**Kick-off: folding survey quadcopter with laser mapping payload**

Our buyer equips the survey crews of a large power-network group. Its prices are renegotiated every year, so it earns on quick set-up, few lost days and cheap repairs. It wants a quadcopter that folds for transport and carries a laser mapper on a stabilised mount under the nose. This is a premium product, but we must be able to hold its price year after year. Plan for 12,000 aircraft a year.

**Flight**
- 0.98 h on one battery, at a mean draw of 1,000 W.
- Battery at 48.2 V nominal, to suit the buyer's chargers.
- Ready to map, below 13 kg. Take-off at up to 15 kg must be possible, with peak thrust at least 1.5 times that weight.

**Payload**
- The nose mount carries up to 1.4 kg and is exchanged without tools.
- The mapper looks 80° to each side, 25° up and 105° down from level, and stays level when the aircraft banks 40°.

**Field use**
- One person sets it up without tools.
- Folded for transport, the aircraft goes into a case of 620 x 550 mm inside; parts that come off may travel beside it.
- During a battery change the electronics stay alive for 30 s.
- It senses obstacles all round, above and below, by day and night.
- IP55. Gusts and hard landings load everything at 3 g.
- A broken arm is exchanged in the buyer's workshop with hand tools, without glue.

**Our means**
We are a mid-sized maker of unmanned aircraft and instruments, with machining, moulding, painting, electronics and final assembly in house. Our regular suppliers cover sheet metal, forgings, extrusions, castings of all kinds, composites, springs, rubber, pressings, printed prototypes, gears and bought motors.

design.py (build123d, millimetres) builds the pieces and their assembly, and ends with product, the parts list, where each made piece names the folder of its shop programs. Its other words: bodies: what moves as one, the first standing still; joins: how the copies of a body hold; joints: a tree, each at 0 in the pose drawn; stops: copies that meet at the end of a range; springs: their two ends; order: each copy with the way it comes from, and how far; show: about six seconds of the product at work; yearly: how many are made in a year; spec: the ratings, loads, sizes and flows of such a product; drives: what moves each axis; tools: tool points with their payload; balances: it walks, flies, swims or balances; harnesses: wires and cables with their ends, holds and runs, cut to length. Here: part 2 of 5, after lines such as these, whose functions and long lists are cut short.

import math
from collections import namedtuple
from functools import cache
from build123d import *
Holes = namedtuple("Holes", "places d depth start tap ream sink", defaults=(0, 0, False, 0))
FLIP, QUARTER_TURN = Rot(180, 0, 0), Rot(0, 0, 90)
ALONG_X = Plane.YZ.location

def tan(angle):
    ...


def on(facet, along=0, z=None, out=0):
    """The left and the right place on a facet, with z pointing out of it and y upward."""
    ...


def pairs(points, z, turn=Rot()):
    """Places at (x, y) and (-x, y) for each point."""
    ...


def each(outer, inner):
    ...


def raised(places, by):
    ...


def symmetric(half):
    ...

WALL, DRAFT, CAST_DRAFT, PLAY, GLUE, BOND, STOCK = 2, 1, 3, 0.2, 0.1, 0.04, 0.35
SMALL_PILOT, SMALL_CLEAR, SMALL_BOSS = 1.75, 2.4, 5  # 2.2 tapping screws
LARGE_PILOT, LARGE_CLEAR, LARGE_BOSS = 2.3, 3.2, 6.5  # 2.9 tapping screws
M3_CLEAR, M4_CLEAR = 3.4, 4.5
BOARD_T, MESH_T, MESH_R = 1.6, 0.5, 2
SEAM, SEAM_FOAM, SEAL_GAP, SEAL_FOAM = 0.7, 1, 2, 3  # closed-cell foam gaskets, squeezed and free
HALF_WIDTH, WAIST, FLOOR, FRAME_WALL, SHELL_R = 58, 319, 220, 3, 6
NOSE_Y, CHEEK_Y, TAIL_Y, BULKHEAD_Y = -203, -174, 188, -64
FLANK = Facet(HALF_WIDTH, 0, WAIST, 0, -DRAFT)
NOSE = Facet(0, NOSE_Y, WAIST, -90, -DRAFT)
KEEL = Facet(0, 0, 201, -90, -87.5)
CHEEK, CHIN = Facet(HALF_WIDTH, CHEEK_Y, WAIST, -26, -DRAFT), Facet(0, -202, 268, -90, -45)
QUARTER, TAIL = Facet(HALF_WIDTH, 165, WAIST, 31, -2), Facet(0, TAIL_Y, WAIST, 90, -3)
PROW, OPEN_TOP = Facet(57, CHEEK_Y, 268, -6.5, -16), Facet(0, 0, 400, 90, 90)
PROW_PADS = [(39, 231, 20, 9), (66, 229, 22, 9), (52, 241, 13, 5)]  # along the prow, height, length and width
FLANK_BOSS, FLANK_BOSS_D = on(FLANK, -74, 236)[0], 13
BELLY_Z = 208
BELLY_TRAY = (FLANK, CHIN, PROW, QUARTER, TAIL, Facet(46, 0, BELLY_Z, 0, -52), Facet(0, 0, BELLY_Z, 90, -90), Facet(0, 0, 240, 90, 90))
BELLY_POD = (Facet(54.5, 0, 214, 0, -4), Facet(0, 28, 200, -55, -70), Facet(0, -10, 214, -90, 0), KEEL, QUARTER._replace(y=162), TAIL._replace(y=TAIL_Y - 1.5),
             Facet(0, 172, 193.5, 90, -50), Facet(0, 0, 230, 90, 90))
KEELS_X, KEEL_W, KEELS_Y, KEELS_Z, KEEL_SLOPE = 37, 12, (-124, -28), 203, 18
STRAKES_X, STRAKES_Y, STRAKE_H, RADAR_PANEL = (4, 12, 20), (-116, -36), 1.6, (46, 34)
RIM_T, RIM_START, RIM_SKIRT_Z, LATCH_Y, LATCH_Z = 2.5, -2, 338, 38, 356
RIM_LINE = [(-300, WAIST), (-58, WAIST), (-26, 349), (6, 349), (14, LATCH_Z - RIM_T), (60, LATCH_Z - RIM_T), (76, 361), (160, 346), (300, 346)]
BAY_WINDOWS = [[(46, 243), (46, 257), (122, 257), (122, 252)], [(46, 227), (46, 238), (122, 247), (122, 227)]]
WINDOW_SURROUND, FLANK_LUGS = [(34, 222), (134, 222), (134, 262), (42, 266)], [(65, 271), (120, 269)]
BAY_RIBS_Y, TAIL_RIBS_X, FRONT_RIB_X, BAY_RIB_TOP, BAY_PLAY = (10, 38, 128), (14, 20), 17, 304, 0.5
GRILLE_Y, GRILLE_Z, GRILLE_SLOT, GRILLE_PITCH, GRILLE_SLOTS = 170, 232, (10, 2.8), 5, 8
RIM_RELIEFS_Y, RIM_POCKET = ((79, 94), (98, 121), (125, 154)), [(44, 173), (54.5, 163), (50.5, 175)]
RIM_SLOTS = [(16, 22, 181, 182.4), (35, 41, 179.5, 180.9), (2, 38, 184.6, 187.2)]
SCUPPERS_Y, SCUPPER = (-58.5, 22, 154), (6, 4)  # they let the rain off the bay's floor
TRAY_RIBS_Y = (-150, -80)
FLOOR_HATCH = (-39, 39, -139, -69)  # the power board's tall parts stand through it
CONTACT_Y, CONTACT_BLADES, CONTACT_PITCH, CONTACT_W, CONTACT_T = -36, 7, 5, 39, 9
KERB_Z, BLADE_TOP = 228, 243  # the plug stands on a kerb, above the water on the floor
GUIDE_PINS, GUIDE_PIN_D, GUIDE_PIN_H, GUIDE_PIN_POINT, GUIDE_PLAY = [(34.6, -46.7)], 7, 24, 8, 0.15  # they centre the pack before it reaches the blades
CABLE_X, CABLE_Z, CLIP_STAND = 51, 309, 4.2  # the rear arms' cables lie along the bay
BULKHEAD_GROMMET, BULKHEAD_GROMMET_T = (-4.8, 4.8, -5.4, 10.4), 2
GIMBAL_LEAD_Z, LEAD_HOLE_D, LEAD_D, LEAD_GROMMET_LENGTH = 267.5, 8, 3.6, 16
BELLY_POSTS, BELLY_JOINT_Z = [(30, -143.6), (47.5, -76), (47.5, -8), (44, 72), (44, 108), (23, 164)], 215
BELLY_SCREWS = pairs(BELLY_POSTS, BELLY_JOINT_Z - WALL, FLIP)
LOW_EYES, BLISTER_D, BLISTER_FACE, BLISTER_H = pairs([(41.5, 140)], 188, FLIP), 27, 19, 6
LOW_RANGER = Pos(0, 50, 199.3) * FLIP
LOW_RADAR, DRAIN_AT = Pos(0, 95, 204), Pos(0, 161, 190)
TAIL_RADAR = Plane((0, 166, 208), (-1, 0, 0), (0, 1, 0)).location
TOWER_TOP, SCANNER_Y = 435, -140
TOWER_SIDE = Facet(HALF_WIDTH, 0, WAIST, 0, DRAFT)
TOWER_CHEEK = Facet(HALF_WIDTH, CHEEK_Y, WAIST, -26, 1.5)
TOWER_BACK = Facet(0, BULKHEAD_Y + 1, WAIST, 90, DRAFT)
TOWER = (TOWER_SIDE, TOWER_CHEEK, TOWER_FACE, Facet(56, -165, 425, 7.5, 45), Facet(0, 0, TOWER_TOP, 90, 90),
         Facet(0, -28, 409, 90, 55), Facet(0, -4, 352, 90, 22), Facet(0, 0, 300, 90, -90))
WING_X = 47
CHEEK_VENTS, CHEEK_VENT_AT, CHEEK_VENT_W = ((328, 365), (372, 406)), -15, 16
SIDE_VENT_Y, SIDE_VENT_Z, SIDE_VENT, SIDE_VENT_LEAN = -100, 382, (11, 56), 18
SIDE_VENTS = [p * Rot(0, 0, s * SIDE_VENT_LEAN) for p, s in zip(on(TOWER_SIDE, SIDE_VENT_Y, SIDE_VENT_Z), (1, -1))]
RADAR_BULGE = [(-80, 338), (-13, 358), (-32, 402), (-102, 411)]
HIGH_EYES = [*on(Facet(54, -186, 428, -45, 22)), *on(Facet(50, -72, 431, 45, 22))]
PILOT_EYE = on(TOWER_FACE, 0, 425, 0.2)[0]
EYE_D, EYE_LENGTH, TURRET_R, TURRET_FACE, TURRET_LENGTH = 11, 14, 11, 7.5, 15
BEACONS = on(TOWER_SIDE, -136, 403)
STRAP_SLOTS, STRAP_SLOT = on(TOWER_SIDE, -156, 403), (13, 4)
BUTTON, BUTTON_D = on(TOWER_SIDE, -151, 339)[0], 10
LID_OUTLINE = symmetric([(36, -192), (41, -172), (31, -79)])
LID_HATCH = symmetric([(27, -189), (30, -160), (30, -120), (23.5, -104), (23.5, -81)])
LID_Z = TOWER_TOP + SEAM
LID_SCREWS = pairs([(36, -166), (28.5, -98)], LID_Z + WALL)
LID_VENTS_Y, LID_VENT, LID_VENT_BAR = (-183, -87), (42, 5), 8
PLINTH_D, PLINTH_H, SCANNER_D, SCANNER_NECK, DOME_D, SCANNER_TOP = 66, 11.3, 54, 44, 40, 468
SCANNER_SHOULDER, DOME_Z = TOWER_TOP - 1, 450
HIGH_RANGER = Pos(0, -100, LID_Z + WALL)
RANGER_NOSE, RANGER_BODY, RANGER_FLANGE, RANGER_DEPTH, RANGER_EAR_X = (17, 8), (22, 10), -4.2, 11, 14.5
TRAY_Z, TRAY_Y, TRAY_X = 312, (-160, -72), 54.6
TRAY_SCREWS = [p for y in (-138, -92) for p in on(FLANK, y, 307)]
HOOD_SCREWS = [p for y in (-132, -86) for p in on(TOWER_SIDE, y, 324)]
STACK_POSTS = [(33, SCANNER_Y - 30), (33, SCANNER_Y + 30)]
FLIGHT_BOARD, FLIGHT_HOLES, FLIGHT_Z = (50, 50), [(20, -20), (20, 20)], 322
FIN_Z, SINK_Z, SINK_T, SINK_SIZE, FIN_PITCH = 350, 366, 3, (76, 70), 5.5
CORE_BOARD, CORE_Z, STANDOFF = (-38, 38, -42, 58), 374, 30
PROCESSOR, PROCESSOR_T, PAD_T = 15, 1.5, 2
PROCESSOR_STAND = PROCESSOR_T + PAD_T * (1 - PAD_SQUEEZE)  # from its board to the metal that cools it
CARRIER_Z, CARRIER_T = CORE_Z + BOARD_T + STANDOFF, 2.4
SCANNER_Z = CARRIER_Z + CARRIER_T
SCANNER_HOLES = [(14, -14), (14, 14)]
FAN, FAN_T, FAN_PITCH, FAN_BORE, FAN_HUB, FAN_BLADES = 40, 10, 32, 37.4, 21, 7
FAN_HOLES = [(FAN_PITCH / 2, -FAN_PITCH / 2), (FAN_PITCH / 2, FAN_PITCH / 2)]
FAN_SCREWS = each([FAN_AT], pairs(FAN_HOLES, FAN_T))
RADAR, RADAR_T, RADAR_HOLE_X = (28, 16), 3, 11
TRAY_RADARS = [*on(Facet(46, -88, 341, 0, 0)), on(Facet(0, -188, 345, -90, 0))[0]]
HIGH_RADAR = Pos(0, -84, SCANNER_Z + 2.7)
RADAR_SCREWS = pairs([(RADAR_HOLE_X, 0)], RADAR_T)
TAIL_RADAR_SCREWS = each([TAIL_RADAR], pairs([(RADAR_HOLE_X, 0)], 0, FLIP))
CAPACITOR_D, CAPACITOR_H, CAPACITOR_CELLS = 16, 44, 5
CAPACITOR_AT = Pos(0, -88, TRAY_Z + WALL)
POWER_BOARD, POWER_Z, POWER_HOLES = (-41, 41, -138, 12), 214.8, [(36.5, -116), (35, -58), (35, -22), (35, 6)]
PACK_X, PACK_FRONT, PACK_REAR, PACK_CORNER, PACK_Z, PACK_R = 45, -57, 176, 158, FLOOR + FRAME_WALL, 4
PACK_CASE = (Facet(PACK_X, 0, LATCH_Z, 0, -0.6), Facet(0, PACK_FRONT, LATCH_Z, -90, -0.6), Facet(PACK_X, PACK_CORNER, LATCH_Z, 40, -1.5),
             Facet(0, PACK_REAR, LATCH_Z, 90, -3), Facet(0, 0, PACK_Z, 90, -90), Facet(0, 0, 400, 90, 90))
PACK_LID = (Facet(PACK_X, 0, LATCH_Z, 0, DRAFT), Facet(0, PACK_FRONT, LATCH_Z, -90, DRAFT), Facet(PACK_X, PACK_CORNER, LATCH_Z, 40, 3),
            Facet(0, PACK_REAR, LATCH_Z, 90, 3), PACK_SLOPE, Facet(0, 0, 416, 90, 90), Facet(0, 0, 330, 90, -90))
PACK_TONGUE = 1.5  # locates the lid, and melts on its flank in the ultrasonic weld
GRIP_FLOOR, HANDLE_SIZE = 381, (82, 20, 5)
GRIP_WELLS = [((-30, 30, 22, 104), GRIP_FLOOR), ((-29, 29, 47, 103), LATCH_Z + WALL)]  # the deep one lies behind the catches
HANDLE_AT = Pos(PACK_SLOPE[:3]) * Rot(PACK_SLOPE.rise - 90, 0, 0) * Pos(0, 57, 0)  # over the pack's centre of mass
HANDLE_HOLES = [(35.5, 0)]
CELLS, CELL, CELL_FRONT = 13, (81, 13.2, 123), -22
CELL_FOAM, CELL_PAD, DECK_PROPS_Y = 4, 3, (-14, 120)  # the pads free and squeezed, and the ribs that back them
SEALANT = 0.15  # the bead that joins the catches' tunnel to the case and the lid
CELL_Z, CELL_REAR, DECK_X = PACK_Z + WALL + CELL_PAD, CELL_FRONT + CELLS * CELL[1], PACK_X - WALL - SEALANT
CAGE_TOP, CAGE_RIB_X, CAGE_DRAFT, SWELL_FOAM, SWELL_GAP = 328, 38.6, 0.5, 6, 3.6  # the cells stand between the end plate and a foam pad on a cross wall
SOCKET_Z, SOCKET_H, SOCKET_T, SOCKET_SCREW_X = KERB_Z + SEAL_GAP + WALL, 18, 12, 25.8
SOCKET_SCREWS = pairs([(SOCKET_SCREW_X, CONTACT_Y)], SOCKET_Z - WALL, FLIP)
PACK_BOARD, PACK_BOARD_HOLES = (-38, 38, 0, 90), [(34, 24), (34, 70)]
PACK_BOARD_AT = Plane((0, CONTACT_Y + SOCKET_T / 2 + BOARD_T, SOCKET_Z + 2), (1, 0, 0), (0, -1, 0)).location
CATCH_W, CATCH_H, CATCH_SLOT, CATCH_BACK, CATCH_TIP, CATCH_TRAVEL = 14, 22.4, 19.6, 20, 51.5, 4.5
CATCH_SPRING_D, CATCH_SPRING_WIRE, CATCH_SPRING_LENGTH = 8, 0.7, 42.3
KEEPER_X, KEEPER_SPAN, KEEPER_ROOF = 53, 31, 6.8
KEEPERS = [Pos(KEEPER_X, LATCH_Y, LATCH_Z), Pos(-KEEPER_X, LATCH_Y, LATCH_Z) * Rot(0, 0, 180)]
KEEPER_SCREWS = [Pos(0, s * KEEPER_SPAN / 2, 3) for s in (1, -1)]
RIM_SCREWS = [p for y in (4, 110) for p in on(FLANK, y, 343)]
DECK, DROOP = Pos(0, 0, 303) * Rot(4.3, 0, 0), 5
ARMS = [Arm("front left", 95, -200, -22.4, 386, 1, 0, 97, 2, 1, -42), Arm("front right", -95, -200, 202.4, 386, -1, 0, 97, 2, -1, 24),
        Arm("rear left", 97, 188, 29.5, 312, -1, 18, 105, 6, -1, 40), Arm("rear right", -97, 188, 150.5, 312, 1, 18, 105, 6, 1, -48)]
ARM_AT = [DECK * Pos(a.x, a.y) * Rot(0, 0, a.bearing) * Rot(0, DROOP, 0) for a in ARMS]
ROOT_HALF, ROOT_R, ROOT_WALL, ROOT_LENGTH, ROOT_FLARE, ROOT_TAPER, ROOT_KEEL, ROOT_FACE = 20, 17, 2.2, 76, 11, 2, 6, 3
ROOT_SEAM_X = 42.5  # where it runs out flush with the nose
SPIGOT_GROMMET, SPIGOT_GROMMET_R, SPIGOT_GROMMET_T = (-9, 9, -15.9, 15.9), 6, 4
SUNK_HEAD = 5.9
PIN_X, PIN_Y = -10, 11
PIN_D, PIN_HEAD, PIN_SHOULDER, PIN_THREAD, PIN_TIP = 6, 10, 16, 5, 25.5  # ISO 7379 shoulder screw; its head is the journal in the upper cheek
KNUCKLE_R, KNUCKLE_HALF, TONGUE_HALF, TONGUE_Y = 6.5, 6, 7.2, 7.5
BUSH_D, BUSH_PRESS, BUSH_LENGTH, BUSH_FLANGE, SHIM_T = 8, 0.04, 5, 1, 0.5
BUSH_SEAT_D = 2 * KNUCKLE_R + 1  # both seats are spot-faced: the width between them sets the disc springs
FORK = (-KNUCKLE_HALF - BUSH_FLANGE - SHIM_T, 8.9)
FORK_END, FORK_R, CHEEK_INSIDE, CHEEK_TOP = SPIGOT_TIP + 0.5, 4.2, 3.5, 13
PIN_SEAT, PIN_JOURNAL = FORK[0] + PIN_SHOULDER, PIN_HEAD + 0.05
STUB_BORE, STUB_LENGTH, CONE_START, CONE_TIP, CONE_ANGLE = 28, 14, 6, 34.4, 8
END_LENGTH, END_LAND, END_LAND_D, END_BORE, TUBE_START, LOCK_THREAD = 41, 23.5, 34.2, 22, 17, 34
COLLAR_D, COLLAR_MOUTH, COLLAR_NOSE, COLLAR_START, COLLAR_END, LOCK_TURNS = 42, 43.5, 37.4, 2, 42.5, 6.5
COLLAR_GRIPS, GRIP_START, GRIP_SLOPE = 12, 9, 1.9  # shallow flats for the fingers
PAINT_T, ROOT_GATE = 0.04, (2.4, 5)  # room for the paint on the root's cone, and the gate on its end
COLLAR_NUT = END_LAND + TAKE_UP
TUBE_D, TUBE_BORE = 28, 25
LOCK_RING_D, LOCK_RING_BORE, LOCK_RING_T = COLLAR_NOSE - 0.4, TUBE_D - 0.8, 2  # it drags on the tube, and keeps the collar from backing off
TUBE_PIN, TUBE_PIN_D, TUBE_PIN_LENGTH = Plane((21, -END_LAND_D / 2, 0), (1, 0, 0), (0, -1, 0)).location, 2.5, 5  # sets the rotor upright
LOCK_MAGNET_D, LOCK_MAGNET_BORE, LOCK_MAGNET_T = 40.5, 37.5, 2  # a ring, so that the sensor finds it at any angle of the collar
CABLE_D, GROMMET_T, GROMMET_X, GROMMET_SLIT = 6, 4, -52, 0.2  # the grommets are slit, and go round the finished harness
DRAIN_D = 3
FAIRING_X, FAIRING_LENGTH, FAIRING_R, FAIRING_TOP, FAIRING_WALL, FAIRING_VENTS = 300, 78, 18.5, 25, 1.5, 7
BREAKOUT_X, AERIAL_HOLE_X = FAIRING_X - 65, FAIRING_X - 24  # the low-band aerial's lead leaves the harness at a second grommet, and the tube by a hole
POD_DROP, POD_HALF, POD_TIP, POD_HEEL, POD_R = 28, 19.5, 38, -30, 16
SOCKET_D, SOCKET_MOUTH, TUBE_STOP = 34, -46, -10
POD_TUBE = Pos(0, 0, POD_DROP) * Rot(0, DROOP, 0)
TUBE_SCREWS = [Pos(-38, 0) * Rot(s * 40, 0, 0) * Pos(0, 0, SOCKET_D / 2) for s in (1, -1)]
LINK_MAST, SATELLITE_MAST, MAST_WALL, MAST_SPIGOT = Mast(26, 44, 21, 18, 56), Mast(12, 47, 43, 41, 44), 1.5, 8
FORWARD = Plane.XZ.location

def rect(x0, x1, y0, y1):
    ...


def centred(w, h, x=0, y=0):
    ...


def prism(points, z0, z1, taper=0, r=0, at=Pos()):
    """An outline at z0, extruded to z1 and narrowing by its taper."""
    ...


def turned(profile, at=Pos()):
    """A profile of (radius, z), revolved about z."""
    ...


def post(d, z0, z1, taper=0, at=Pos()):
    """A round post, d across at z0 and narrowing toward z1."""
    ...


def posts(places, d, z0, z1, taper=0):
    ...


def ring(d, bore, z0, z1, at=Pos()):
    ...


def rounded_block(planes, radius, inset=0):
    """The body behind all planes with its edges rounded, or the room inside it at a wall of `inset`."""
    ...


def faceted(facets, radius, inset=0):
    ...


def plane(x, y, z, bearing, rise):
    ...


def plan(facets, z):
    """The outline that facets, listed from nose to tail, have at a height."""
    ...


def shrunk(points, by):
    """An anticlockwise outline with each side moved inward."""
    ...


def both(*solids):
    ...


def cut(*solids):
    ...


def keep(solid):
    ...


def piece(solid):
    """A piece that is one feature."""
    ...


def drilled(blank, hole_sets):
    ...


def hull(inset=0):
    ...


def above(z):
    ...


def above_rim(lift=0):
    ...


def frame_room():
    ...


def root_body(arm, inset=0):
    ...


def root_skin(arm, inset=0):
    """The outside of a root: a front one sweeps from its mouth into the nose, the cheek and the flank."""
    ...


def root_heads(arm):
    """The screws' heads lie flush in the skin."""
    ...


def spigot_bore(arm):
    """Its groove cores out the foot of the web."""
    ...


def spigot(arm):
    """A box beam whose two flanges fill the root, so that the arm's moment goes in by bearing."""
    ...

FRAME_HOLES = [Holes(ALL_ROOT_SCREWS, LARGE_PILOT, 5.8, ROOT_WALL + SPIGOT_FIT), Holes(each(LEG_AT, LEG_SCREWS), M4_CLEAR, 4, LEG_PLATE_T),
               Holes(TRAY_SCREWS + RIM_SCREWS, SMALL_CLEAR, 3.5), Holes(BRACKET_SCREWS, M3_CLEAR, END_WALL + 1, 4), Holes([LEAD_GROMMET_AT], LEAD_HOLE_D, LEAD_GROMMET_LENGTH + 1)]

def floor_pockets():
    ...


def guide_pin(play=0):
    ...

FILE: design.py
def frame_moulding():
    flank, (tab_x, tab_y) = on(FLANK, 0, 0)[0], POWER_HOLES[0]
    with BuildPart() as frame:
        add(hull() & above(FLOOR))
        cut(above_rim())
        add([spigot(arm) for arm in ARMS])
        add(both(prism(WINDOW_SURROUND, -0.2, 0.9, 55, at=flank), *[prism(centred(5, 8, y, z), -0.2, 2.5, 20, at=flank) for y, z in FLANK_LUGS]))
        add(both(*[prism(centred(w, h), -0.2, 1.4, 30, 2.2, on(PROW, along, z)[0]) for along, z, w, h in PROW_PADS], post(FLANK_BOSS_D, -0.2, 1.4, 30, FLANK_BOSS)))
        cut(frame_room(), *[spigot_bore(arm) for arm in ARMS])
        with BuildPart():  # bulkhead, battery guides and the ribs that the avionics tray stands on
            add(both(*[prism(centred(3.4, 40, x, TAIL_Y - 10), FLOOR + 1, 335, 0.5) for x in TAIL_RIBS_X]))
            add(both(prism(rect(FRONT_RIB_X - 2, FRONT_RIB_X + 2, BULKHEAD_Y - 1, PACK_FRONT + 4), FLOOR + 1, WAIST, 0.5)))
            cut(faceted(PACK_CASE, PACK_R, -BAY_PLAY))
            add(prism(centred(130, 3.7, 0, BULKHEAD_Y), FLOOR + 1, WAIST, 0.5))
            cut(*both(prism(rect(CABLE_X - 5, 70, BULKHEAD_Y - 5, BULKHEAD_Y + 5), WAIST + 1, BAY_RIB_TOP, DRAFT)))
            add(both(*[prism(rect(PACK_X - 0.6, 65, y - 1.5, y + 1.5), FLOOR + 1, BAY_RIB_TOP, 0.6) for y in BAY_RIBS_Y]))
            add(both(*[prism(rect(49, 65, y - 1.5, y + 1.5), FLOOR + 1, TRAY_Z - 9, 0.6) for y in TRAY_RIBS_Y]))
            keep(hull(1))
        add(prism(centred(CONTACT_W + 7, CONTACT_T + 7, 0, CONTACT_Y), PACK_Z - 1, KERB_Z, DRAFT, 3))
        add([turned([(0, 0), *guide_pin()], at) for at in pairs(GUIDE_PINS, PACK_Z)])
        cut(*[prism(window, s * 62, s * 52, DRAFT, 1.5, ALONG_X) for window in BAY_WINDOWS for s in (1, -1)])
        cut(*both(*[prism(centred(*SCUPPER, y, PACK_Z + SCUPPER[1] / 2 - 0.1), 58, 52.6, DRAFT, 1, ALONG_X) for y in SCUPPERS_Y]))
        cut(*both(*[prism(centred(*GRILLE_SLOT, GRILLE_Y, GRILLE_Z + k * GRILLE_PITCH), 57, 40.5, DRAFT, at=ALONG_X) for k in range(GRILLE_SLOTS)]))
        cut(prism(rect(*FLOOR_HATCH), FLOOR - 1, PACK_Z + 0.5, DRAFT, 4), *floor_pockets())
        cut(prism(centred(CONTACT_W + 3.2, CONTACT_T + 3.2, 0, CONTACT_Y), FLOOR - 1, KERB_Z + 1, DRAFT, 1))
        add(both(prism(centred(14, 7.4, tab_x + 3.3, tab_y), FLOOR, PACK_Z, -DRAFT, 3.5)))  # tabs carry the power board between the arms' plugs
        for places in (pairs(BELLY_POSTS, BELLY_JOINT_Z), pairs(POWER_HOLES, POWER_Z + BOARD_T)):
            add(posts(places, LARGE_BOSS, 0, FLOOR + 1 - places[0].position.Z, -DRAFT))
            cut(*posts(places, LARGE_PILOT, 0, PACK_Z - places[0].position.Z))
    return frame.part


def make_centre_frame():
    return drilled(frame_moulding(), FRAME_HOLES)


def make_contact_seal():
    """Squeezed 20% between the battery plug and the kerb, it keeps rain off the power board while the pack is out."""
    z0, z1 = POWER_Z + BOARD_T, KERB_Z
    with BuildPart() as seal:
        add(prism(centred(CONTACT_W + 3.9, CONTACT_T + 3.9), z0, z1, DRAFT, 1.3))
        chamfer(seal.edges().group_by(Axis.Z)[-1], 0.5)
        cut(prism(centred(CONTACT_W, CONTACT_T), z0, z1, 0.5))
    return seal.part


Gasket = namedtuple("Gasket", "outer r width t")
GASKETS = {"belly": Gasket(shrunk(plan([CHIN, PROW, FLANK, QUARTER, TAIL], FLOOR - SEAM), 0.2), SHELL_R - 0.2, 3, SEAM_FOAM),
           "hood": Gasket(shrunk(plan([NOSE, CHEEK, FLANK, TOWER_BACK._replace(y=TOWER_BACK.y + 0.8)], WAIST), 0.2), 3.6, 3, SEAM_FOAM),
           "lid": Gasket(shrunk(LID_HATCH, -1.9), 4, 2, SEAM_FOAM),
           "ranger": Gasket(shrunk(centred(*RANGER_NOSE), -2.5), 6.3, 2.5, SEAL_FOAM),
           "contact": Gasket(shrunk(centred(CONTACT_W, CONTACT_T), -3), 3.5, 3, SEAL_FOAM)}


def make_gasket(name):
    g = GASKETS[name]
    with BuildPart() as gasket:
        add(prism(g.outer, 0, g.t, r=g.r))
        cut(prism(shrunk(g.outer, g.width), 0, g.t, r=g.r - g.width))
    return gasket.part


def grommet_slit():
    return rect(-GROMMET_SLIT / 2, GROMMET_SLIT / 2, -20, 0)


def slit_grommet(blank):
    with BuildPart() as grommet:
        add(blank)
        cut(post(CABLE_D, 0, GROMMET_T), prism(grommet_slit(), 0, GROMMET_T))
    return grommet.part


def make_bulkhead_grommet():
    """Shuts the notch through which a rear arm's cable leaves the open bay."""
    return slit_grommet(prism(rect(*BULKHEAD_GROMMET), 0, BULKHEAD_GROMMET_T, r=1))


def make_spigot_grommet():
    """Keeps the rain that enters a front hinge out of the avionics."""
    return slit_grommet(prism(rect(*SPIGOT_GROMMET), 0, SPIGOT_GROMMET_T, r=SPIGOT_GROMMET_R))


def make_lead_grommet():
    """Squeezed about 10% between the frame and the gimbal's lead."""
    r = LEAD_HOLE_D / 2 + 0.3
    return piece(turned([(LEAD_D / 2, 0), (r, 0), (r - 0.1, 1 - LEAD_GROMMET_LENGTH), (r - 0.7, -LEAD_GROMMET_LENGTH), (LEAD_D / 2, -LEAD_GROMMET_LENGTH)]))


RIM_HOLES = [Holes(RIM_SCREWS, SMALL_PILOT, 9, FRAME_WALL), Holes(each(KEEPERS, KEEPER_SCREWS), SMALL_PILOT, 8, 3)]


def rim_pockets():
    top = RIM_LINE[-1][1] + RIM_T
    return both(*[prism(pocket, top + 0.2, top - 1.4, 3) for pocket in (RIM_POCKET, *[rect(*slot) for slot in RIM_SLOTS])])


def rim_moulding():
    bay = symmetric([(PACK_X + 1.5, -40), (PACK_X + 1.5, PACK_CORNER + 1), (31, PACK_REAR + 2)])
    skirt = symmetric([(51.8, -40), (51.8, 164), (40.5, TAIL_Y - 5)])
    with BuildPart() as rim:
        add(hull() & above_rim())
        add((hull(FRAME_WALL) & above(RIM_SKIRT_Z)) - prism(skirt, RIM_SKIRT_Z - 1, 410, DRAFT, 3))
        with BuildPart():  # screw bosses
            add([prism(centred(9, 4.6, math.copysign(53, at.position.X), at.position.Y), RIM_SKIRT_Z + 1, 362, -0.5) for at in RIM_SCREWS])
            add(posts(each(KEEPERS, KEEPER_SCREWS), SMALL_BOSS + 0.4, -4, -12, DRAFT))
            keep(hull(FRAME_WALL))
        cut(above_rim(RIM_T), prism(bay, RIM_SKIRT_Z, 370, DRAFT, 4), prism(rect(-80, 80, -250, RIM_START), 300, 380, DRAFT))
        cut(*rim_pockets(), *both(*[prism(rect(PACK_X, PACK_X + 3.2, y0, y1), RIM_SKIRT_Z, 370, DRAFT) for y0, y1 in RIM_RELIEFS_Y]))  # the teeth between the reliefs guide the pack
    return rim.part


def make_bay_rim():
    return drilled(rim_moulding(), RIM_HOLES)


def make_latch_keeper():
    half = KEEPER_SPAN / 2 + 4
    with BuildPart() as keeper:
        add(prism(centred(8, 2 * half), 0, 10, 2, 3))
        keep(prism(symmetric([(half, 0), (half, 3), (12, 3), (10, 9.5, 2)]), -5, 5, at=ALONG_X))
        cut(prism(centred(12, CATCH_W + 2), -1, KEEPER_ROOF, 2), *posts(KEEPER_SCREWS, SMALL_CLEAR, -4, 1))
    return keeper.part


def belly_body(inset=0):
    """A shallow tray with chamfered bilges and two keels, and behind its swept ramp the pod of the downward sensors with a blister for each camera."""
    r = BLISTER_D / 2 - inset
    blister = [(0, -1.5 * inset), (BLISTER_FACE / 2 - inset / 4, -1.5 * inset, 2), (r, -BLISTER_H - inset / 2, 4 - inset), (r + 0.5, -34), (0, -34)]
    keel = shrunk(rect(KEELS_X - KEEL_W / 2, KEELS_X + KEEL_W / 2, *KEELS_Y), 0.9 * inset)
    with BuildPart() as body:
        add([faceted(BELLY_TRAY, SHELL_R, inset), faceted(BELLY_POD, SHELL_R - 1, inset)])
        add([turned(blister, at) for at in LOW_EYES])
        add(both(prism(keel, BELLY_Z + 1.5 + inset / 2, KEELS_Z + inset, KEEL_SLOPE, KEEL_W / 2 - 0.5 - inset)))
    return body.part


def belly_room():
    with BuildPart() as room:
        add(belly_body(WALL))
        cut(*posts(BELLY_SCREWS, 10.4, -WALL, 30, -DRAFT))
        add(posts(BELLY_SCREWS[:2], 6.8, -WALL, -WALL - 2, -DRAFT))  # the prow clears the frame's front posts
    return room.part


BELLY_HOLES = [Holes(TAIL_RADAR_SCREWS, SMALL_PILOT, 6, RADAR_T)]
LOW_RANGER_SCREWS = each([LOW_RANGER], pairs([(RANGER_EAR_X, 0)], -RANGER_DEPTH, FLIP))


def belly_moulding():
    seats = [*raised(LOW_RANGER_SCREWS, -WALL), *raised(each([LOW_RADAR], RADAR_SCREWS), -RADAR_T)]
    with BuildPart() as belly:
        add(belly_body() - above(FLOOR - SEAM))
        add(both(*[prism(rect(x - 1.2, x + 1.2, *STRAKES_Y), BELLY_Z + 0.2, BELLY_Z - STRAKE_H, 12, 1) for x in STRAKES_X]))
        add(prism(centred(*RADAR_PANEL), -0.2, 0.8, 30, 6, on(KEEL, z=KEEL.z - LOW_RADAR.position.Y * tan(90 + KEEL.rise))[0]))
        cut(belly_room())
        with BuildPart():  # seats of the downward and rearward sensors
            add(posts(seats, SMALL_BOSS, 0, -15, -DRAFT))
            add(both(prism(centred(5, 5.6, RADAR_HOLE_X, TAIL_RADAR.position.Y + RADAR_T + 2.7), 190, 216, 0.5)))
            add(both(prism(centred(1.2, 34, 15, -118), POWER_Z, 190, -0.5)))  # ribs back the power board where the arms plug in
            keep(belly_body(1))
        add(prism(shrunk(GASKETS["ranger"].outer, -0.3), -0.8, -WALL, DRAFT, 6, LOW_RANGER))  # a level seat for the gasket
        cut(*posts(seats, SMALL_PILOT, 0, -5.6), *posts(LOW_EYES, EYE_D + GLUE, 1, -4))
        cut(*posts(BELLY_SCREWS, 6.6, 0, 30, -DRAFT), *posts(BELLY_SCREWS, LARGE_CLEAR, 1, -3))
        cut(prism(centred(RANGER_NOSE[0] + 0.6, RANGER_NOSE[1] + 0.6), 1, -4, DRAFT, 4, LOW_RANGER))
        cut(post(DRAIN_D, 0, 8, 2, DRAIN_AT))
    return belly.part


def make_belly_cover():
    return drilled(belly_moulding(), BELLY_HOLES)


def tower_room():
    return faceted(TOWER, SHELL_R, WALL) + both(rear_turret(WALL))


def rear_turret(inset=0):
    eye, r = HIGH_EYES[2], TURRET_R - inset
    with BuildPart() as turret:
        add(turned([(0, -22), (r + 5, -22), (r - 1.3, r, r - 3), (0, r)], Pos((eye * Pos(0, 0, -TURRET_FACE)).position) * Rot(0, 0, 180)))
        split(bisect_by=Plane(eye).offset(-2 * inset), keep=Keep.BOTTOM)
        split(bisect_by=Plane(on(TOWER_SIDE)[0]).offset(-inset - 0.3), keep=Keep.BOTTOM)
        split(bisect_by=Plane(on(TOWER_BACK)[0]).offset(-inset - 0.3), keep=Keep.BOTTOM)
    return turret.part


def turret_body(inset=0):
    r = TURRET_R - 0.2 - inset
    with BuildPart() as turret:
        add(turned([(0, -TURRET_LENGTH), (r + 0.15, -TURRET_LENGTH), (r - 0.15, r - TURRET_FACE, r - 0.5), (0, r - TURRET_FACE)]))
        split(bisect_by=Plane.XY.offset(-1.5 * inset), keep=Keep.BOTTOM)
    return turret.part


def make_camera_turret():
    with BuildPart() as turret:
        add(turret_body())
        cut(turret_body(WALL), post(EYE_D + GLUE, 1, -5))
    return turret.part


def battery_notch():
    return prism(rect(-WING_X, WING_X, -40, 200), 0, 90, at=on(TOWER_BACK)[0])


HOOD_HOLES = [Holes(HIGH_EYES[:2], 2 * TURRET_R, TURRET_LENGTH), Holes(HIGH_EYES[2:], EYE_D + GLUE, 15),
              Holes([PILOT_EYE], EYE_D + GLUE, 4), Holes([*BEACONS, BUTTON], BUTTON_D + GLUE, 3), Holes(HOOD_SCREWS, SMALL_CLEAR, 3)]


def hood_ribs():
    """Two ramps on the tower's back lead the pack onto the frame's front ribs."""
    ramp = [(TOWER_BACK.y - 1, WAIST + SEAM), (PACK_FRONT - PLAY, WAIST + SEAM), (PACK_FRONT - 2, 410), (TOWER_BACK.y - 2.8, 426)]
    return both(prism(ramp, 0, 30, at=ALONG_X) & prism(centred(3.4, 40, FRONT_RIB_X, TOWER_BACK.y), WAIST, TOWER_TOP, 0.5))


def hood_moulding():
    side = on(TOWER_SIDE, 0, 0)[0]
    with BuildPart() as hood:
        add(faceted(TOWER, SHELL_R) & above_rim(SEAM))
        add(both(rear_turret()))
        add(both(prism(RADAR_BULGE, -0.2, 1.6, 65, at=side)))
        cut(tower_room())
        with BuildPart():  # the back wall, which runs on into the wings as a rib
            add(prism(rect(-WING_X, WING_X, 0, 130), -WALL, 0, at=on(TOWER_BACK)[0]) & above(WAIST + SEAM))
            add(both(prism(rect(WING_X - 3, 70, TOWER_BACK.y - 3.2, TOWER_BACK.y + 0.2), TOWER_TOP, WAIST + SEAM, 0.5)))
            keep(faceted(TOWER, SHELL_R, 1))
        cut(battery_notch(), prism(LID_HATCH, TOWER_TOP + 1, TOWER_TOP - WALL - 0.5, DRAFT, 2))
        add(hood_ribs())
        for z0, z1 in CHEEK_VENTS:  # cooling air comes in at the front corners and leaves at the sides
            middle = on(TOWER_CHEEK, CHEEK_VENT_AT, (z0 + z1) / 2)[0].position
            cut(*both(prism(centred(CHEEK_VENT_W, z1 - z0, middle.Y, middle.Z), middle.X + 7, middle.X - 8, DRAFT, 2, ALONG_X)))
        cut(*[prism(centred(*SIDE_VENT), 3, -3, 3, 2, at) for at in SIDE_VENTS], *[prism(centred(*STRAP_SLOT), 1, -3, 3, 1.5, at) for at in STRAP_SLOTS])
        add(posts(LID_SCREWS, SMALL_BOSS, -WALL - 1, -8, DRAFT) + posts(LID_SCREWS, SMALL_BOSS, -WALL - 1, -WALL, DRAFT))
        cut(*posts(LID_SCREWS, SMALL_PILOT, 0, -9))
    return hood.part


def make_tower_hood():
    return drilled(hood_moulding(), HOOD_HOLES)


def plinth_room():
    """It leaves a collar, which presses the gasket onto the scanner's shoulder."""
    collar, foot = SCANNER_NECK / 2 + 2.4, SCANNER_SHOULDER + SEAL_GAP - LID_Z
    return turned([(0, -1), (PLINTH_D / 2 - WALL, -1), (PLINTH_D / 2 - 2.4, 1), (collar + 1.4, 6.5), (collar + 0.2, 6.5), (collar, foot), (0, foot)], Pos(0, SCANNER_Y, LID_Z))


def make_tower_lid():
    top = LID_Z + WALL
    with BuildPart() as lid:
        add(prism(LID_OUTLINE, LID_Z, top, 20, 5))
        add(turned([(0, 1), (PLINTH_D / 2, 1), (SCANNER_NECK / 2 + 2.2, PLINTH_H, 1), (0, PLINTH_H)], Pos(0, SCANNER_Y, LID_Z)))
        cut(plinth_room(), post(SCANNER_NECK + 0.6, LID_Z, top + PLINTH_H, -0.6, Pos(0, SCANNER_Y)))
        cut(*[prism(centred(*LID_VENT, 0, y), top + 1, LID_Z - 1, 3, 1.5) for y in LID_VENTS_Y])
        add(both(*[prism(centred(1.4, LID_VENT[1] + 1, LID_VENT_BAR, y), LID_Z, top, 3) for y in LID_VENTS_Y]))
        cut(prism(centred(RANGER_NOSE[0] + 0.6, RANGER_NOSE[1] + 0.6), 1, -3, DRAFT, 4, HIGH_RANGER), *posts(LID_SCREWS, SMALL_CLEAR, 1, -3))
    return lid.part


def make_scanner_gasket():
    return piece(ring(SCANNER_D, SCANNER_NECK, 0, SEAL_FOAM))


CHEEK_MESH = (CHEEK_VENT_W + 5, CHEEK_VENTS[1][1] - CHEEK_VENTS[0][0] + 6)
SIDE_MESH = (SIDE_VENT[0] + 5, SIDE_VENT[1] + 4)
SLOT_MESH = (STRAP_SLOT[0] + 5, STRAP_SLOT[1] + 5)
LID_MESH = (LID_VENT[0] + 4, LID_VENT[1] + 4)


def make_mesh(size):
    return piece(prism(centred(*size), 0, MESH_T, r=MESH_R))


def tray_web():
    return prism(symmetric([(18, -188), (40, TRAY_Y[0] - 15), (40, TRAY_Y[0]), (TRAY_X - 1, TRAY_Y[0]), (TRAY_X - 1, TRAY_Y[1] - 6), (41, TRAY_Y[1] - 6), (41, TRAY_Y[1] - 3)]), TRAY_Z, TRAY_Z + WALL, DRAFT)


TRAY_HOLES = [Holes(TRAY_SCREWS, SMALL_PILOT, 9, FRAME_WALL), Holes(HOOD_SCREWS, SMALL_PILOT, 9, WALL), Holes(each(TRAY_RADARS, RADAR_SCREWS), SMALL_PILOT, 6, RADAR_T)]


def hood_pads(z0, z1):
    return both(*[prism(rect(TRAY_X - 0.2, at.position.X - WALL - 0.1, at.position.Y - 3, at.position.Y + 3), z0, z1) for at in HOOD_SCREWS[::2]])


def tray_moulding():
    rail = rect(TRAY_X - 3.8, TRAY_X + 0.2, TRAY_Y[0], TRAY_Y[1] - 6)
    with BuildPart() as tray:
        add(tray_web())
        add(both(prism(rail, TRAY_Z, TRAY_Z + 17, 0.5), prism(rail, TRAY_Z, TRAY_Z - 9, DRAFT)))
        for screws, height in ((HOOD_SCREWS, 17), (TRAY_SCREWS, -9)):
            add(both(*[prism(centred(4, 4.6, 50.2, at.position.Y), TRAY_Z, TRAY_Z + height, 0.5) for at in screws[::2]]))
        add(hood_pads(WAIST + 1, TRAY_Z + 17))
        for at in each(TRAY_RADARS, pairs([(RADAR_HOLE_X, 0)], -2.65, Rot(-90, 0, 0))):
            add(prism(centred(5.4, 5.8), TRAY_Z - at.position.Z, 7, 0.5, at=at))
        for at in each([CAPACITOR_AT, CAPACITOR_AT * Rot(0, 0, 180)], pairs([(CAPACITOR_D, CAPACITOR_D / 2)], 0)):  # the capacitors' cradle
            add(prism(rect(-1, 1, 0, 4), -1, 12, 0.5, at=at))
        cut(*posts(pairs(STACK_POSTS, TRAY_Z), M3_CLEAR, -1, 3), *posts(each([Pos(0, SCANNER_Y)], pairs(FLIGHT_HOLES, TRAY_Z)), 4, -1, 3))
        cut(*both(prism(centred(13, 34, 41.5, SCANNER_Y + 2), TRAY_Z + 3, TRAY_Z - 1, DRAFT, 4)))  # cable ways
    return tray.part


def make_avionics_tray():
    return drilled(tray_moulding(), TRAY_HOLES)


SINK_HOLES = [Holes(pairs(STACK_POSTS, CORE_Z), 3, 8, tap=6), Holes(pairs(STACK_POSTS, TRAY_Z + WALL, FLIP), 3, 9, tap=7), Holes(FAN_SCREWS, 3, 9, FAN_T, 7)]

def sink_casting():
    with BuildPart() as sink:
        add(prism(centred(*SINK_SIZE, 0, SCANNER_Y), SINK_Z, SINK_Z + SINK_T, CAST_DRAFT, 5))
        add([prism(centred(2.2, 52, (k - 4.5) * FIN_PITCH, SCANNER_Y), SINK_Z, FIN_Z + 0.5, 1.5) for k in range(10)])
        add(posts(pairs(STACK_POSTS, 0), 7.4, SINK_Z, TRAY_Z + WALL, 0.8) + posts(pairs(STACK_POSTS, 0), 7, SINK_Z + 1, CORE_Z, CAST_DRAFT))
        add([prism(centred(7.6, 6.5, s * 3 * FIN_PITCH, SCANNER_Y + y), SINK_Z, FIN_Z, 1.5) for _, y in FAN_HOLES for s in (1, -1)])
        add(prism(centred(PROCESSOR + 2, PROCESSOR + 2, 0, SCANNER_Y), SINK_Z + 1, CORE_Z - PROCESSOR_STAND, CAST_DRAFT, 1))
    return sink.part


def make_heat_sink():
    return drilled(sink_casting(), SINK_HOLES)


SCANNER_SCREWS = each([Pos(0, SCANNER_Y)], pairs(SCANNER_HOLES, CARRIER_Z, FLIP))
HIGH_RANGER_SCREWS = each([HIGH_RANGER], pairs([(RANGER_EAR_X, 0)], WALL - RANGER_DEPTH))
CARRIER_HOLES = [Holes([*pairs(STACK_POSTS, SCANNER_Z), *SCANNER_SCREWS], M3_CLEAR, 4), Holes(HIGH_RANGER_SCREWS, SMALL_PILOT, 6, WALL),
                 Holes(each([HIGH_RADAR], RADAR_SCREWS), SMALL_PILOT, 6, RADAR_T)]


def carrier_casting():
    (x, front), (_, rear) = STACK_POSTS
    web = symmetric([(13, front + 6), (x, front - 7), (x + 7, front), (23, front + 18), (23, rear - 18), (x + 7, rear), (x, rear + 7), (19, rear), (19, -96), (15, -79)])
    with BuildPart() as carrier:
        add(prism(web, CARRIER_Z, SCANNER_Z, CAST_DRAFT, 3))
        add([post(7, SCANNER_Z - 1 - at.position.Z, -WALL, 2, at) for at in HIGH_RANGER_SCREWS])
        add(posts(each([HIGH_RADAR], RADAR_SCREWS), 6, -RADAR_T - 4, -RADAR_T, CAST_DRAFT))
        cut(post(20.5, SCANNER_Z + 1, CARRIER_Z - 1, CAST_DRAFT, Pos(0, SCANNER_Y)))  # the scanner's pilot
    return carrier.part


def make_sensor_carrier():
    return drilled(carrier_casting(), CARRIER_HOLES)


# ================================================================ battery
def contact_recess(wall=0):
    return prism(centred(2 * (SOCKET_SCREW_X + 3 + wall), CONTACT_T + 9 + 2 * wall, 0, CONTACT_Y), PACK_Z - 1, SOCKET_Z - WALL + wall, DRAFT, 7 + wall)


def guide_holes():
    (r, _), *rest = guide_pin(GUIDE_PLAY)
    return [turned([(0, -1), (r + 1.8, -1), (r, 0.8), *rest], at) for at in pairs(GUIDE_PINS, PACK_Z)]


def make_battery_case():
    sleeve, plate = [(r and r + 1.5, z and z + 1.5) for r, z in guide_pin(GUIDE_PLAY)], CELL_FRONT - WALL
    with BuildPart() as case:
        add(faceted(PACK_CASE, PACK_R) - above(LATCH_Z))
        with BuildPart():  # the tongue ends at the walls of the catches' tunnel
            add(faceted(PACK_LID, PACK_R, WALL / 2) & above(LATCH_Z - 0.5))
            cut(above(LATCH_Z + PACK_TONGUE), prism(centred(100, CATCH_W + 2, 0, LATCH_Y), LATCH_Z + 3, LATCH_Z - 1, 3))
        cut(faceted(PACK_CASE, PACK_R, WALL))
        with BuildPart():  # the socket's seat, the guide pins' sleeves and the cells' cage
            add([contact_recess(WALL), *[turned([(0, 0), *sleeve], at) for at in pairs(GUIDE_PINS, PACK_Z)]])
            add(both(prism(rect(CAGE_RIB_X - 0.9, 60, plate - 3.6, plate), PACK_Z + WALL - 0.5, CAGE_TOP, CAGE_DRAFT)))
            add(prism(rect(-60, 60, CELL_REAR + SWELL_GAP, CELL_REAR + SWELL_GAP + 3.2), PACK_Z + WALL - 0.5, CAGE_TOP, CAGE_DRAFT))
            add(both(prism(rect(12, 15, CELL_REAR + SWELL_GAP + 1, 190), PACK_Z + WALL - 0.5, CAGE_TOP, CAGE_DRAFT)))
            keep(faceted(PACK_CASE, PACK_R, 1))
        cut(contact_recess(), *guide_holes(), *posts(SOCKET_SCREWS, 2.8, 1, -3))
        cut(prism(centred(CONTACT_W + PLAY, CONTACT_T + PLAY, 0, CONTACT_Y), SOCKET_Z - WALL, SOCKET_Z + 1, -DRAFT, 1))
    return case.part


def grip_wells(wall=0):
    return [prism(shrunk(rect(*well), -wall), 420, floor - wall, 3, 8 + wall) for well, floor in GRIP_WELLS]


def pack_lid_room():
    rebate = faceted(PACK_LID, PACK_R, WALL / 2) - above(LATCH_Z + PACK_TONGUE + PLAY)
    return faceted(PACK_LID, PACK_R, WALL) + rebate - grip_wells(WALL)


HANDLE_SCREWS = each([HANDLE_AT], pairs(HANDLE_HOLES, 2.5))
PACK_LID_HOLES = [Holes(HANDLE_SCREWS, LARGE_PILOT, 8, 2.5)]  # blind, so that no rain follows the screws


def pack_lid_moulding():
    with BuildPart() as lid:
        add(faceted(PACK_LID, PACK_R) & above(LATCH_Z))
        cut(pack_lid_room(), *grip_wells())
        add([prism(centred(6.4, 8.6), 3, -13, DRAFT, 3, Pos(at.position) * Pos(0, -1.8)) & faceted(PACK_LID, PACK_R, 1) for at in HANDLE_SCREWS])
        cut(*both(prism(centred(10, CATCH_W + 1.2, PACK_X, LATCH_Y), LATCH_Z - 1, LATCH_Z + CATCH_SLOT, DRAFT)))
    return lid.part


def make_battery_lid():
    return drilled(pack_lid_moulding(), PACK_LID_HOLES)


def handle_room():
    return prism(centred(58, HANDLE_SIZE[1] - 6), -1, 2.5, 5, 3)


def make_battery_handle():
    with BuildPart() as handle:
        add(prism(centred(*HANDLE_SIZE[:2]), 0, HANDLE_SIZE[2], 8, 5))
        fillet(handle.edges().group_by(Axis.Z)[-1], 1.2)
        cut(handle_room(), *posts(pairs(HANDLE_HOLES, 0), 6.4, 6, 2.5, DRAFT), *posts(pairs(HANDLE_HOLES, 0), LARGE_CLEAR, -1, 3))
    return handle.part


def make_cell_deck():
    """Holds the cells down, and guides the two catches in a tunnel that is walled off from the cells and drains outward."""
    top, guide = GRIP_FLOOR - WALL, CATCH_W / 2 + PLAY
    with BuildPart() as deck:
        add(prism(rect(-DECK_X, DECK_X, CELL_FRONT, CELL_REAR), LATCH_Z - WALL, LATCH_Z, DRAFT, 3))
        with BuildPart():  # the tunnel's walls follow the inside of the lid
            add([prism(centred(2 * PACK_X, 2, 0, LATCH_Y + s * (guide + 1)), LATCH_Z, 420, 0.5) for s in (1, -1)])
            keep(faceted(PACK_LID, PACK_R, WALL + SEALANT))
            cut(grip_wells(WALL + SEALANT)[0] & above(top))
        add(prism(centred(2.2, 2 * guide + 2, 0, LATCH_Y), LATCH_Z, top, 0.5))  # the springs' seat
        add(both(prism(centred(2, guide, CATCH_BACK - CATCH_TRAVEL - 1, LATCH_Y), LATCH_Z, LATCH_Z + 3)))  # inner stops
        add([prism(centred(44, 2.4, 0, y), LATCH_Z, 420, 0.5) & faceted(PACK_LID, PACK_R, WALL) for y in DECK_PROPS_Y])
    return deck.part


def catch_room():
    half, floor = CATCH_W / 2 - 2.2, 1 + CATCH_SPRING_LENGTH
    spans = [(2, CATCH_H - 2.2, floor - 2.7), (2, CATCH_SLOT - 2, floor), (2, 4.6, floor + 4), (CATCH_SLOT - 4.6, CATCH_SLOT - 2, floor + 4)]
    steps = [prism(rect(-half, half, z0, z1), CATCH_BACK - 1, end, 0.6, at=ALONG_X) for z0, z1, end in spans]
    spring_guide = post(CATCH_SPRING_D - 2.4, floor + 1, CATCH_BACK + 0.5, 0.6, Pos(0, 0, CATCH_H / 2) * ALONG_X)
    return steps[0] + steps[1:] - spring_guide


def make_battery_catch():
    """A hollow button: its nose slips under the keeper, and the finger presses on the pad above."""
    shoulder = PACK_X - WALL - 0.4
    side = [(CATCH_BACK, 0), (CATCH_TIP - 4.5, 0), (CATCH_TIP, 4.8), (CATCH_TIP, 6.1), (PACK_X + 0.5, 6.3), (PACK_X + 0.5, 12.5),
            (CATCH_TIP - 1, 15.5), (CATCH_TIP - 1, CATCH_SLOT - 0.6), (shoulder, CATCH_SLOT - 0.4), (shoulder, CATCH_H - 0.5), (CATCH_BACK, CATCH_H)]
    with BuildPart() as catch:
        add(prism(side, -10, 10, at=FORWARD))
        keep(prism(rect(-CATCH_W / 2, CATCH_W / 2, 0, 30), CATCH_BACK, 60, 0.5, at=ALONG_X))
        cut(catch_room())
    return catch.part


def make_catch_spring():
    return piece(ring(CATCH_SPRING_D, CATCH_SPRING_D - 2 * CATCH_SPRING_WIRE, 0, CATCH_SPRING_LENGTH))


def make_cell_end_plate():
    """Its tapered edges bear on the case's two ribs."""
    back, half = PACK_BOARD_AT.position.Y - CELL_FRONT, CELL[0] / 2 + 0.6
    foot, top = (z - PACK_BOARD_AT.position.Z for z in (CELL_Z - 1, CAGE_TOP))
    wedge = [(foot, back + 1), (top, back + 1), (top, back + WALL + (top - foot) * tan(CAGE_DRAFT)), (foot, back + WALL)]
    with BuildPart() as plate:
        add(prism(centred(2 * half, top - foot, 0, (foot + top) / 2), back, back + WALL, DRAFT))
        add(both(prism(wedge, CAGE_RIB_X - 1, half - 0.1, at=ALONG_X) & prism(rect(0, 50, foot + 1, top - 1), back, back + 4)))
        add(posts(pairs(PACK_BOARD_HOLES, 0), SMALL_BOSS, 0, back + 1, -DRAFT))
        add([prism(centred(2 * PACK_BOARD_HOLES[0][0], 1.4, 0, y), back + 1, back + 4, DRAFT) for _, y in PACK_BOARD_HOLES])
        cut(*posts(pairs(PACK_BOARD_HOLES, 0), SMALL_PILOT, 0, back + 1))
    return plate.part


CELL_PAD_SIZE = (CELL[0] - 4, CELLS * CELL[1] - 6)
SWELL_PAD_SIZE = (CELL[0] - 4, CAGE_TOP - CELL_Z)


def make_cell_pad():
    return piece(prism(centred(*CELL_PAD_SIZE), 0, CELL_FOAM, r=PACK_R))


def make_swell_pad():
    return piece(prism(centred(*SWELL_PAD_SIZE), 0, SWELL_FOAM, r=PACK_R))


# ================================================================ arms
def on_pin(arm, z):
    return Rot(arm.side * arm.roll, 0, 0) * Pos(PIN_X, arm.side * PIN_Y, z)


def root_holes(arm):
    return [Holes(root_heads(arm), LARGE_CLEAR, 3 + (arm.y < 0), sink=SUNK_HEAD), Holes([on_pin(arm, FORK[0])], PIN_THREAD, 20, tap=18)]


def fork_slot(arm):
    """As cast; the cheeks are milled."""
    slot = rect(0, arm.side * 46, FORK[0] + 0.3, FORK[1] - 0.3)
    return prism(slot, STUB_LENGTH + 1, FORK_END + 2, DRAFT, at=Rot(arm.side * arm.roll, 0, 0) * ALONG_X)


def lock_cone(x):
    """The radius of the cone on the root's stub, on which the collar seats."""
    return CONE_TIP / 2 + (STUB_LENGTH - x) * tan(CONE_ANGLE)


def root_rooms(arm):
    """The seat on the frame and on its spigot; a front root's flare is cored out behind its corners."""
    frame = ARM_AT[ARMS.index(arm)].inverse()
    rooms = [root_body(arm, ROOT_WALL), frame * hull()]
    if arm.y < 0:
        corners = prism(rect(-arm.side * 11, -arm.side * 50, -60, 60), PIN_X, -ROOT_LENGTH, -CAST_DRAFT, at=ALONG_X)
        rooms += [frame * prism(centred(2 * ROOT_SEAM_X, 60, 0, NOSE_Y), FLOOR, TOWER_TOP), root_skin(arm, 3.4) & corners]
    return rooms


def root_casting(arm):
    hinge = Rot(arm.side * arm.roll + 90 - 90 * arm.side, 0, 0) * ALONG_X
    cheeks = [(y, z) for z, y in symmetric([(CHEEK_TOP, CHEEK_INSIDE), (CHEEK_TOP, PIN_Y + 1), (30, PIN_Y + 1), (30, 40)])]
    shoulder = lock_cone(CONE_START)
    stub = [(0, 0), (shoulder + CONE_START * tan(DRAFT), 0), (shoulder, CONE_START), (CONE_TIP / 2, STUB_LENGTH), (0, STUB_LENGTH)]
    with BuildPart() as root:
        add(root_skin(arm))
        for room in root_rooms(arm):
            cut(room)
        add(prism(cheeks, -1, PIN_X - 7.5, DRAFT, at=hinge) & root_body(arm, 1))
        add(turned(stub, hinge))
        cut(prism(rect(PIN_Y - 1, 40, -30, 30), STUB_LENGTH + 1, STUB_LENGTH - 1.2, 2, at=hinge))  # room for the arm end's swing
        cut(post(STUB_BORE + 0.6, STUB_LENGTH + 1, -ROOT_FACE, DRAFT, hinge) & prism(rect(-STUB_BORE / 2 + 0.8, CHEEK_INSIDE + 0.5, -30, 30), STUB_LENGTH + 1, -ROOT_FACE, DRAFT, at=hinge))
        cut(fork_slot(arm))
    return root.part


def make_hinge_root(arm):
    fork = prism(rect(FORK_END, 30, *FORK), 0, -arm.side * 40, r=FORK_R, at=Rot(arm.side * arm.roll, 0, 0) * FORWARD)
    return drilled(root_casting(arm) - fork - post(PIN_JOURNAL, 0, 25, at=on_pin(arm, 0)), root_holes(arm))


BUSH_SEATS = [Pos(PIN_X, PIN_Y, KNUCKLE_HALF), Pos(PIN_X, PIN_Y, -KNUCKLE_HALF) * FLIP]
END_HOLES = [Holes(BUSH_SEATS[:1], BUSH_D, 2 * KNUCKLE_HALF + 2, ream=True), Holes([TUBE_PIN], TUBE_PIN_D, 4.5)]


def tongue_groove():
    return prism(rect(0, PIN_Y + 1.2, -2.8, 2.8), TUBE_START + 1, PIN_X + KNUCKLE_R + 1, 1.5, 1.5, ALONG_X)


def gate_relief():
    """It clears the mark of the root's gate"""
    return prism(centred(12, ROOT_GATE[1] + 2, 2 - END_LAND_D / 2), STUB_LENGTH - 0.1, STUB_LENGTH + 0.3, 30, at=ALONG_X)


def arm_end_body(cast=False):
    thread, land, bore, floor = LOCK_THREAD / 2, END_LAND_D / 2, TUBE_D / 2, TUBE_START + 0.4 * cast
    if cast:
        barrel = [(land + 0.6, STUB_LENGTH), (thread + 0.3, END_LENGTH + 0.5), (bore - 0.3, END_LENGTH + 0.5), (bore - 1.2, floor)]
    else:
        barrel = [(land, STUB_LENGTH), (land, END_LAND), (thread, END_LAND), (thread, END_LENGTH - 1), (thread - 1, END_LENGTH), (bore + 0.5, END_LENGTH), (bore, END_LENGTH - 0.5), (bore, floor)]
    tip, inner, outer = PIN_X - KNUCKLE_R, PIN_Y - KNUCKLE_R, PIN_Y + KNUCKLE_R
    tongue = [(STUB_LENGTH + 1, TONGUE_Y), (-2, TONGUE_Y), (PIN_X + 2, inner), (tip, inner, KNUCKLE_R - 0.2), (tip, outer, KNUCKLE_R - 0.2), (STUB_LENGTH + 1, outer)]
    with BuildPart() as end:
        add([prism(tongue, 0, s * TONGUE_HALF, DRAFT) for s in (1, -1)])
        keep(turned([(0, -20), (land + 3, -20), (land + 3, -3), (land - 0.1, 1), (land - 0.1, 20), (0, 20)], ALONG_X))
        add(turned([(0, STUB_LENGTH), *barrel, (0, floor)], ALONG_X))
        cut(post(END_BORE, floor, STUB_LENGTH, CAST_DRAFT, ALONG_X) & prism(rect(-20, TONGUE_Y - 0.2, -20, 20), floor, STUB_LENGTH, CAST_DRAFT, at=ALONG_X), tongue_groove())
        cut(*posts(BUSH_SEATS, BUSH_SEAT_D, STOCK, 4, -20))  # room for the bushes' flanges
        cut(gate_relief())
        if cast:
            cut(*[post(BUSH_D - 1, 0, s * 10, -DRAFT, Pos(PIN_X, PIN_Y)) for s in (1, -1)])
        else:
            cut(*posts(BUSH_SEATS, BUSH_SEAT_D, 0, 4))
    return end.part


def make_arm_end():
    return drilled(arm_end_body(), END_HOLES)


def collar_bore(nut):
    """From the magnet's seat inward: the cone, the pilot on the arm end's land, and the nut."""
    mouth, pilot = COLLAR_START + LOCK_MAGNET_T, (END_LAND_D + 0.1) / 2
    return [(lock_cone(mouth) + PAINT_T, mouth), (pilot, STUB_LENGTH + (CONE_TIP / 2 + PAINT_T - pilot) / tan(CONE_ANGLE)), (pilot, COLLAR_NUT), (nut / 2, COLLAR_NUT), (nut / 2, COLLAR_END)]


def collar_body(nut, moulded=False):
    r, lip, rebate, mouth, shoulder = COLLAR_D / 2, COLLAR_MOUTH / 2, (LOCK_MAGNET_D + PLAY) / 2, COLLAR_START + LOCK_MAGNET_T, COLLAR_END - 4.5
    bore = [(radius - moulded * (0.2 + x * tan(0.6)), x) for radius, x in collar_bore(nut)]
    grip = plane(GRIP_START, 0, lip - (lip - r) * (GRIP_START - COLLAR_START) / (shoulder - COLLAR_START), 0, 90 - GRIP_SLOPE)
    with BuildPart() as collar:
        add(turned([(rebate, mouth), (rebate + 0.05, COLLAR_START), (lip, COLLAR_START), (r, shoulder, 9), (COLLAR_NOSE / 2, COLLAR_END), *bore[::-1]], ALONG_X))
        for k in range(COLLAR_GRIPS):
            split(bisect_by=Plane(Rot(360 * (k + 0.5) / COLLAR_GRIPS, 0, 0) * grip.location), keep=Keep.BOTTOM)
    return collar.part


def make_lock_collar():
    return collar_body(LOCK_THREAD)


def make_lock_ring():
    return piece(ring(LOCK_RING_D, LOCK_RING_BORE, 0, LOCK_RING_T))


TUBE_GROMMET_D = TUBE_BORE + 0.8


def make_tube_grommet():
    """Keeps the rain that enters at the hinge or the fairing out of the pod."""
    return slit_grommet(post(TUBE_GROMMET_D, 0, GROMMET_T))


def make_arm_tube(arm):
    with BuildPart() as tube:
        add(ring(TUBE_D - GLUE, TUBE_BORE, TUBE_START, arm.length + TUBE_STOP, ALONG_X))
        cut(*posts(each([Pos(arm.length, 0)], TUBE_SCREWS), 2.6, 0, -8))
        cut(*posts([Rot(side * arm.roll + 90 - 90 * side, 0, 0) * TUBE_PIN for side in (1, -1)], TUBE_PIN_D, 0, -8))  # one for a left arm, one for a right
        cut(post(DRAIN_D, 0, -TUBE_D, at=Pos(arm.length + GROMMET_X - DRAIN_D, 0)))
        if arm.y < 0:
            cut(post(6, 0, TUBE_D, at=Pos(AERIAL_HOLE_X, 0)), post(DRAIN_D, 0, -TUBE_D, at=Pos(BREAKOUT_X - DRAIN_D, 0)))
    return tube.part


def fairing_body(inset=0, hump=True):
    half, r = FAIRING_LENGTH / 2 - inset, FAIRING_R - inset
    with BuildPart() as body:
        add(turned([(0, -half), (r - 2.5, -half + 0.6), (r, -half + 12), (r, half - 8), (r - 1.5, half - 0.6), (0, half)], ALONG_X))
        if hump:
            faces = [plane(0, 0, FAIRING_TOP, 0, 90), plane(-20, 0, FAIRING_TOP, 180, 52), plane(26, 0, FAIRING_TOP, 0, 45), plane(0, 0, -10, 0, -90),
                     *[plane(0, s * (FAIRING_R - 0.3), 0, s * 90, 3) for s in (1, -1)], plane(-33, 0, 0, 180, 3), plane(35, 0, 0, 0, 3),
                     *[plane(-26, s * (FAIRING_R - 0.3), 0, s * 104, 3) for s in (1, -1)], *[plane(30, s * (FAIRING_R - 0.3), 0, s * 75, 3) for s in (1, -1)]]
            add(rounded_block(faces, 3, inset) & above(-1))
    return body.part


def make_fairing_top():
    with BuildPart() as top:
        add(fairing_body() & above(0))
        cut(fairing_body(FAIRING_WALL), post(TUBE_D, -50, 50, at=ALONG_X))
        cut(*[prism(centred(3.4, 3, 3 + (k - FAIRING_VENTS // 2) * 5.6, s * 12), FAIRING_TOP + 1, FAIRING_TOP - 3, 2) for k in range(FAIRING_VENTS) for s in (1, -1)])
    return top.part


def make_fairing_bottom():
    with BuildPart() as bottom:
        add(fairing_body(hump=False) - above(0))
        cut(fairing_body(FAIRING_WALL, False), post(TUBE_D, -50, 50, at=ALONG_X))
        cut(post(DRAIN_D, -TUBE_D / 2, -FAIRING_R - 1, -2, Pos(FAIRING_LENGTH / 2 - 12, 0)))
    return bottom.part


def pod_body(mast, inset=0):
    faces = [plane(0, POD_HALF, 0, 90, CAST_DRAFT), plane(0, -POD_HALF, 0, -90, CAST_DRAFT), plane(POD_TIP, 0, 0, 0, 1.5), plane(POD_HEEL, 0, 0, 180, 1.5),
             plane(0, 0, POD_DROP + SOCKET_D / 2 + 0.6, 0, 90 - DROOP), plane(0, 0, -30, 0, -90)]
    with BuildPart() as body:
        add(rounded_block(faces, POD_R, inset))
        add(post(mast.d - 2 * inset, mast.z - inset, -5, -DRAFT, Pos(mast.x, 0)))
        keep(above(-inset))
    return body.part


def pod_room(mast):
    with BuildPart() as room:
        add(pod_body(mast, WALL))
        add(post(mast.d - 2 * (MAST_WALL + WALL) - 0.6, mast.z - 4, mast.z + MAST_SPIGOT - WALL, 2, Pos(mast.x, 0)))
        cut(prism(symmetric([(6, -SOCKET_D / 2), (13, -11.5), (15.5, -6), (25, -6), (25, 30)]), -60, TUBE_STOP + 2 * WALL, at=POD_TUBE * ALONG_X))
    return room.part


def pod_bore():
    """Cast level, and then drilled to the arm's slope."""
    return post(TUBE_BORE - 1, SOCKET_MOUTH - 3, TUBE_STOP + 7, DRAFT, Pos(0, 0, POD_DROP - (SOCKET_MOUTH + TUBE_STOP) / 2 * tan(DROOP)) * ALONG_X)


def mast_screw(mast):
    return Plane((mast.x, mast.d / 2, mast.z + MAST_SPIGOT / 2 - 0.5), (1, 0, 0), (0, 1, 0)).location
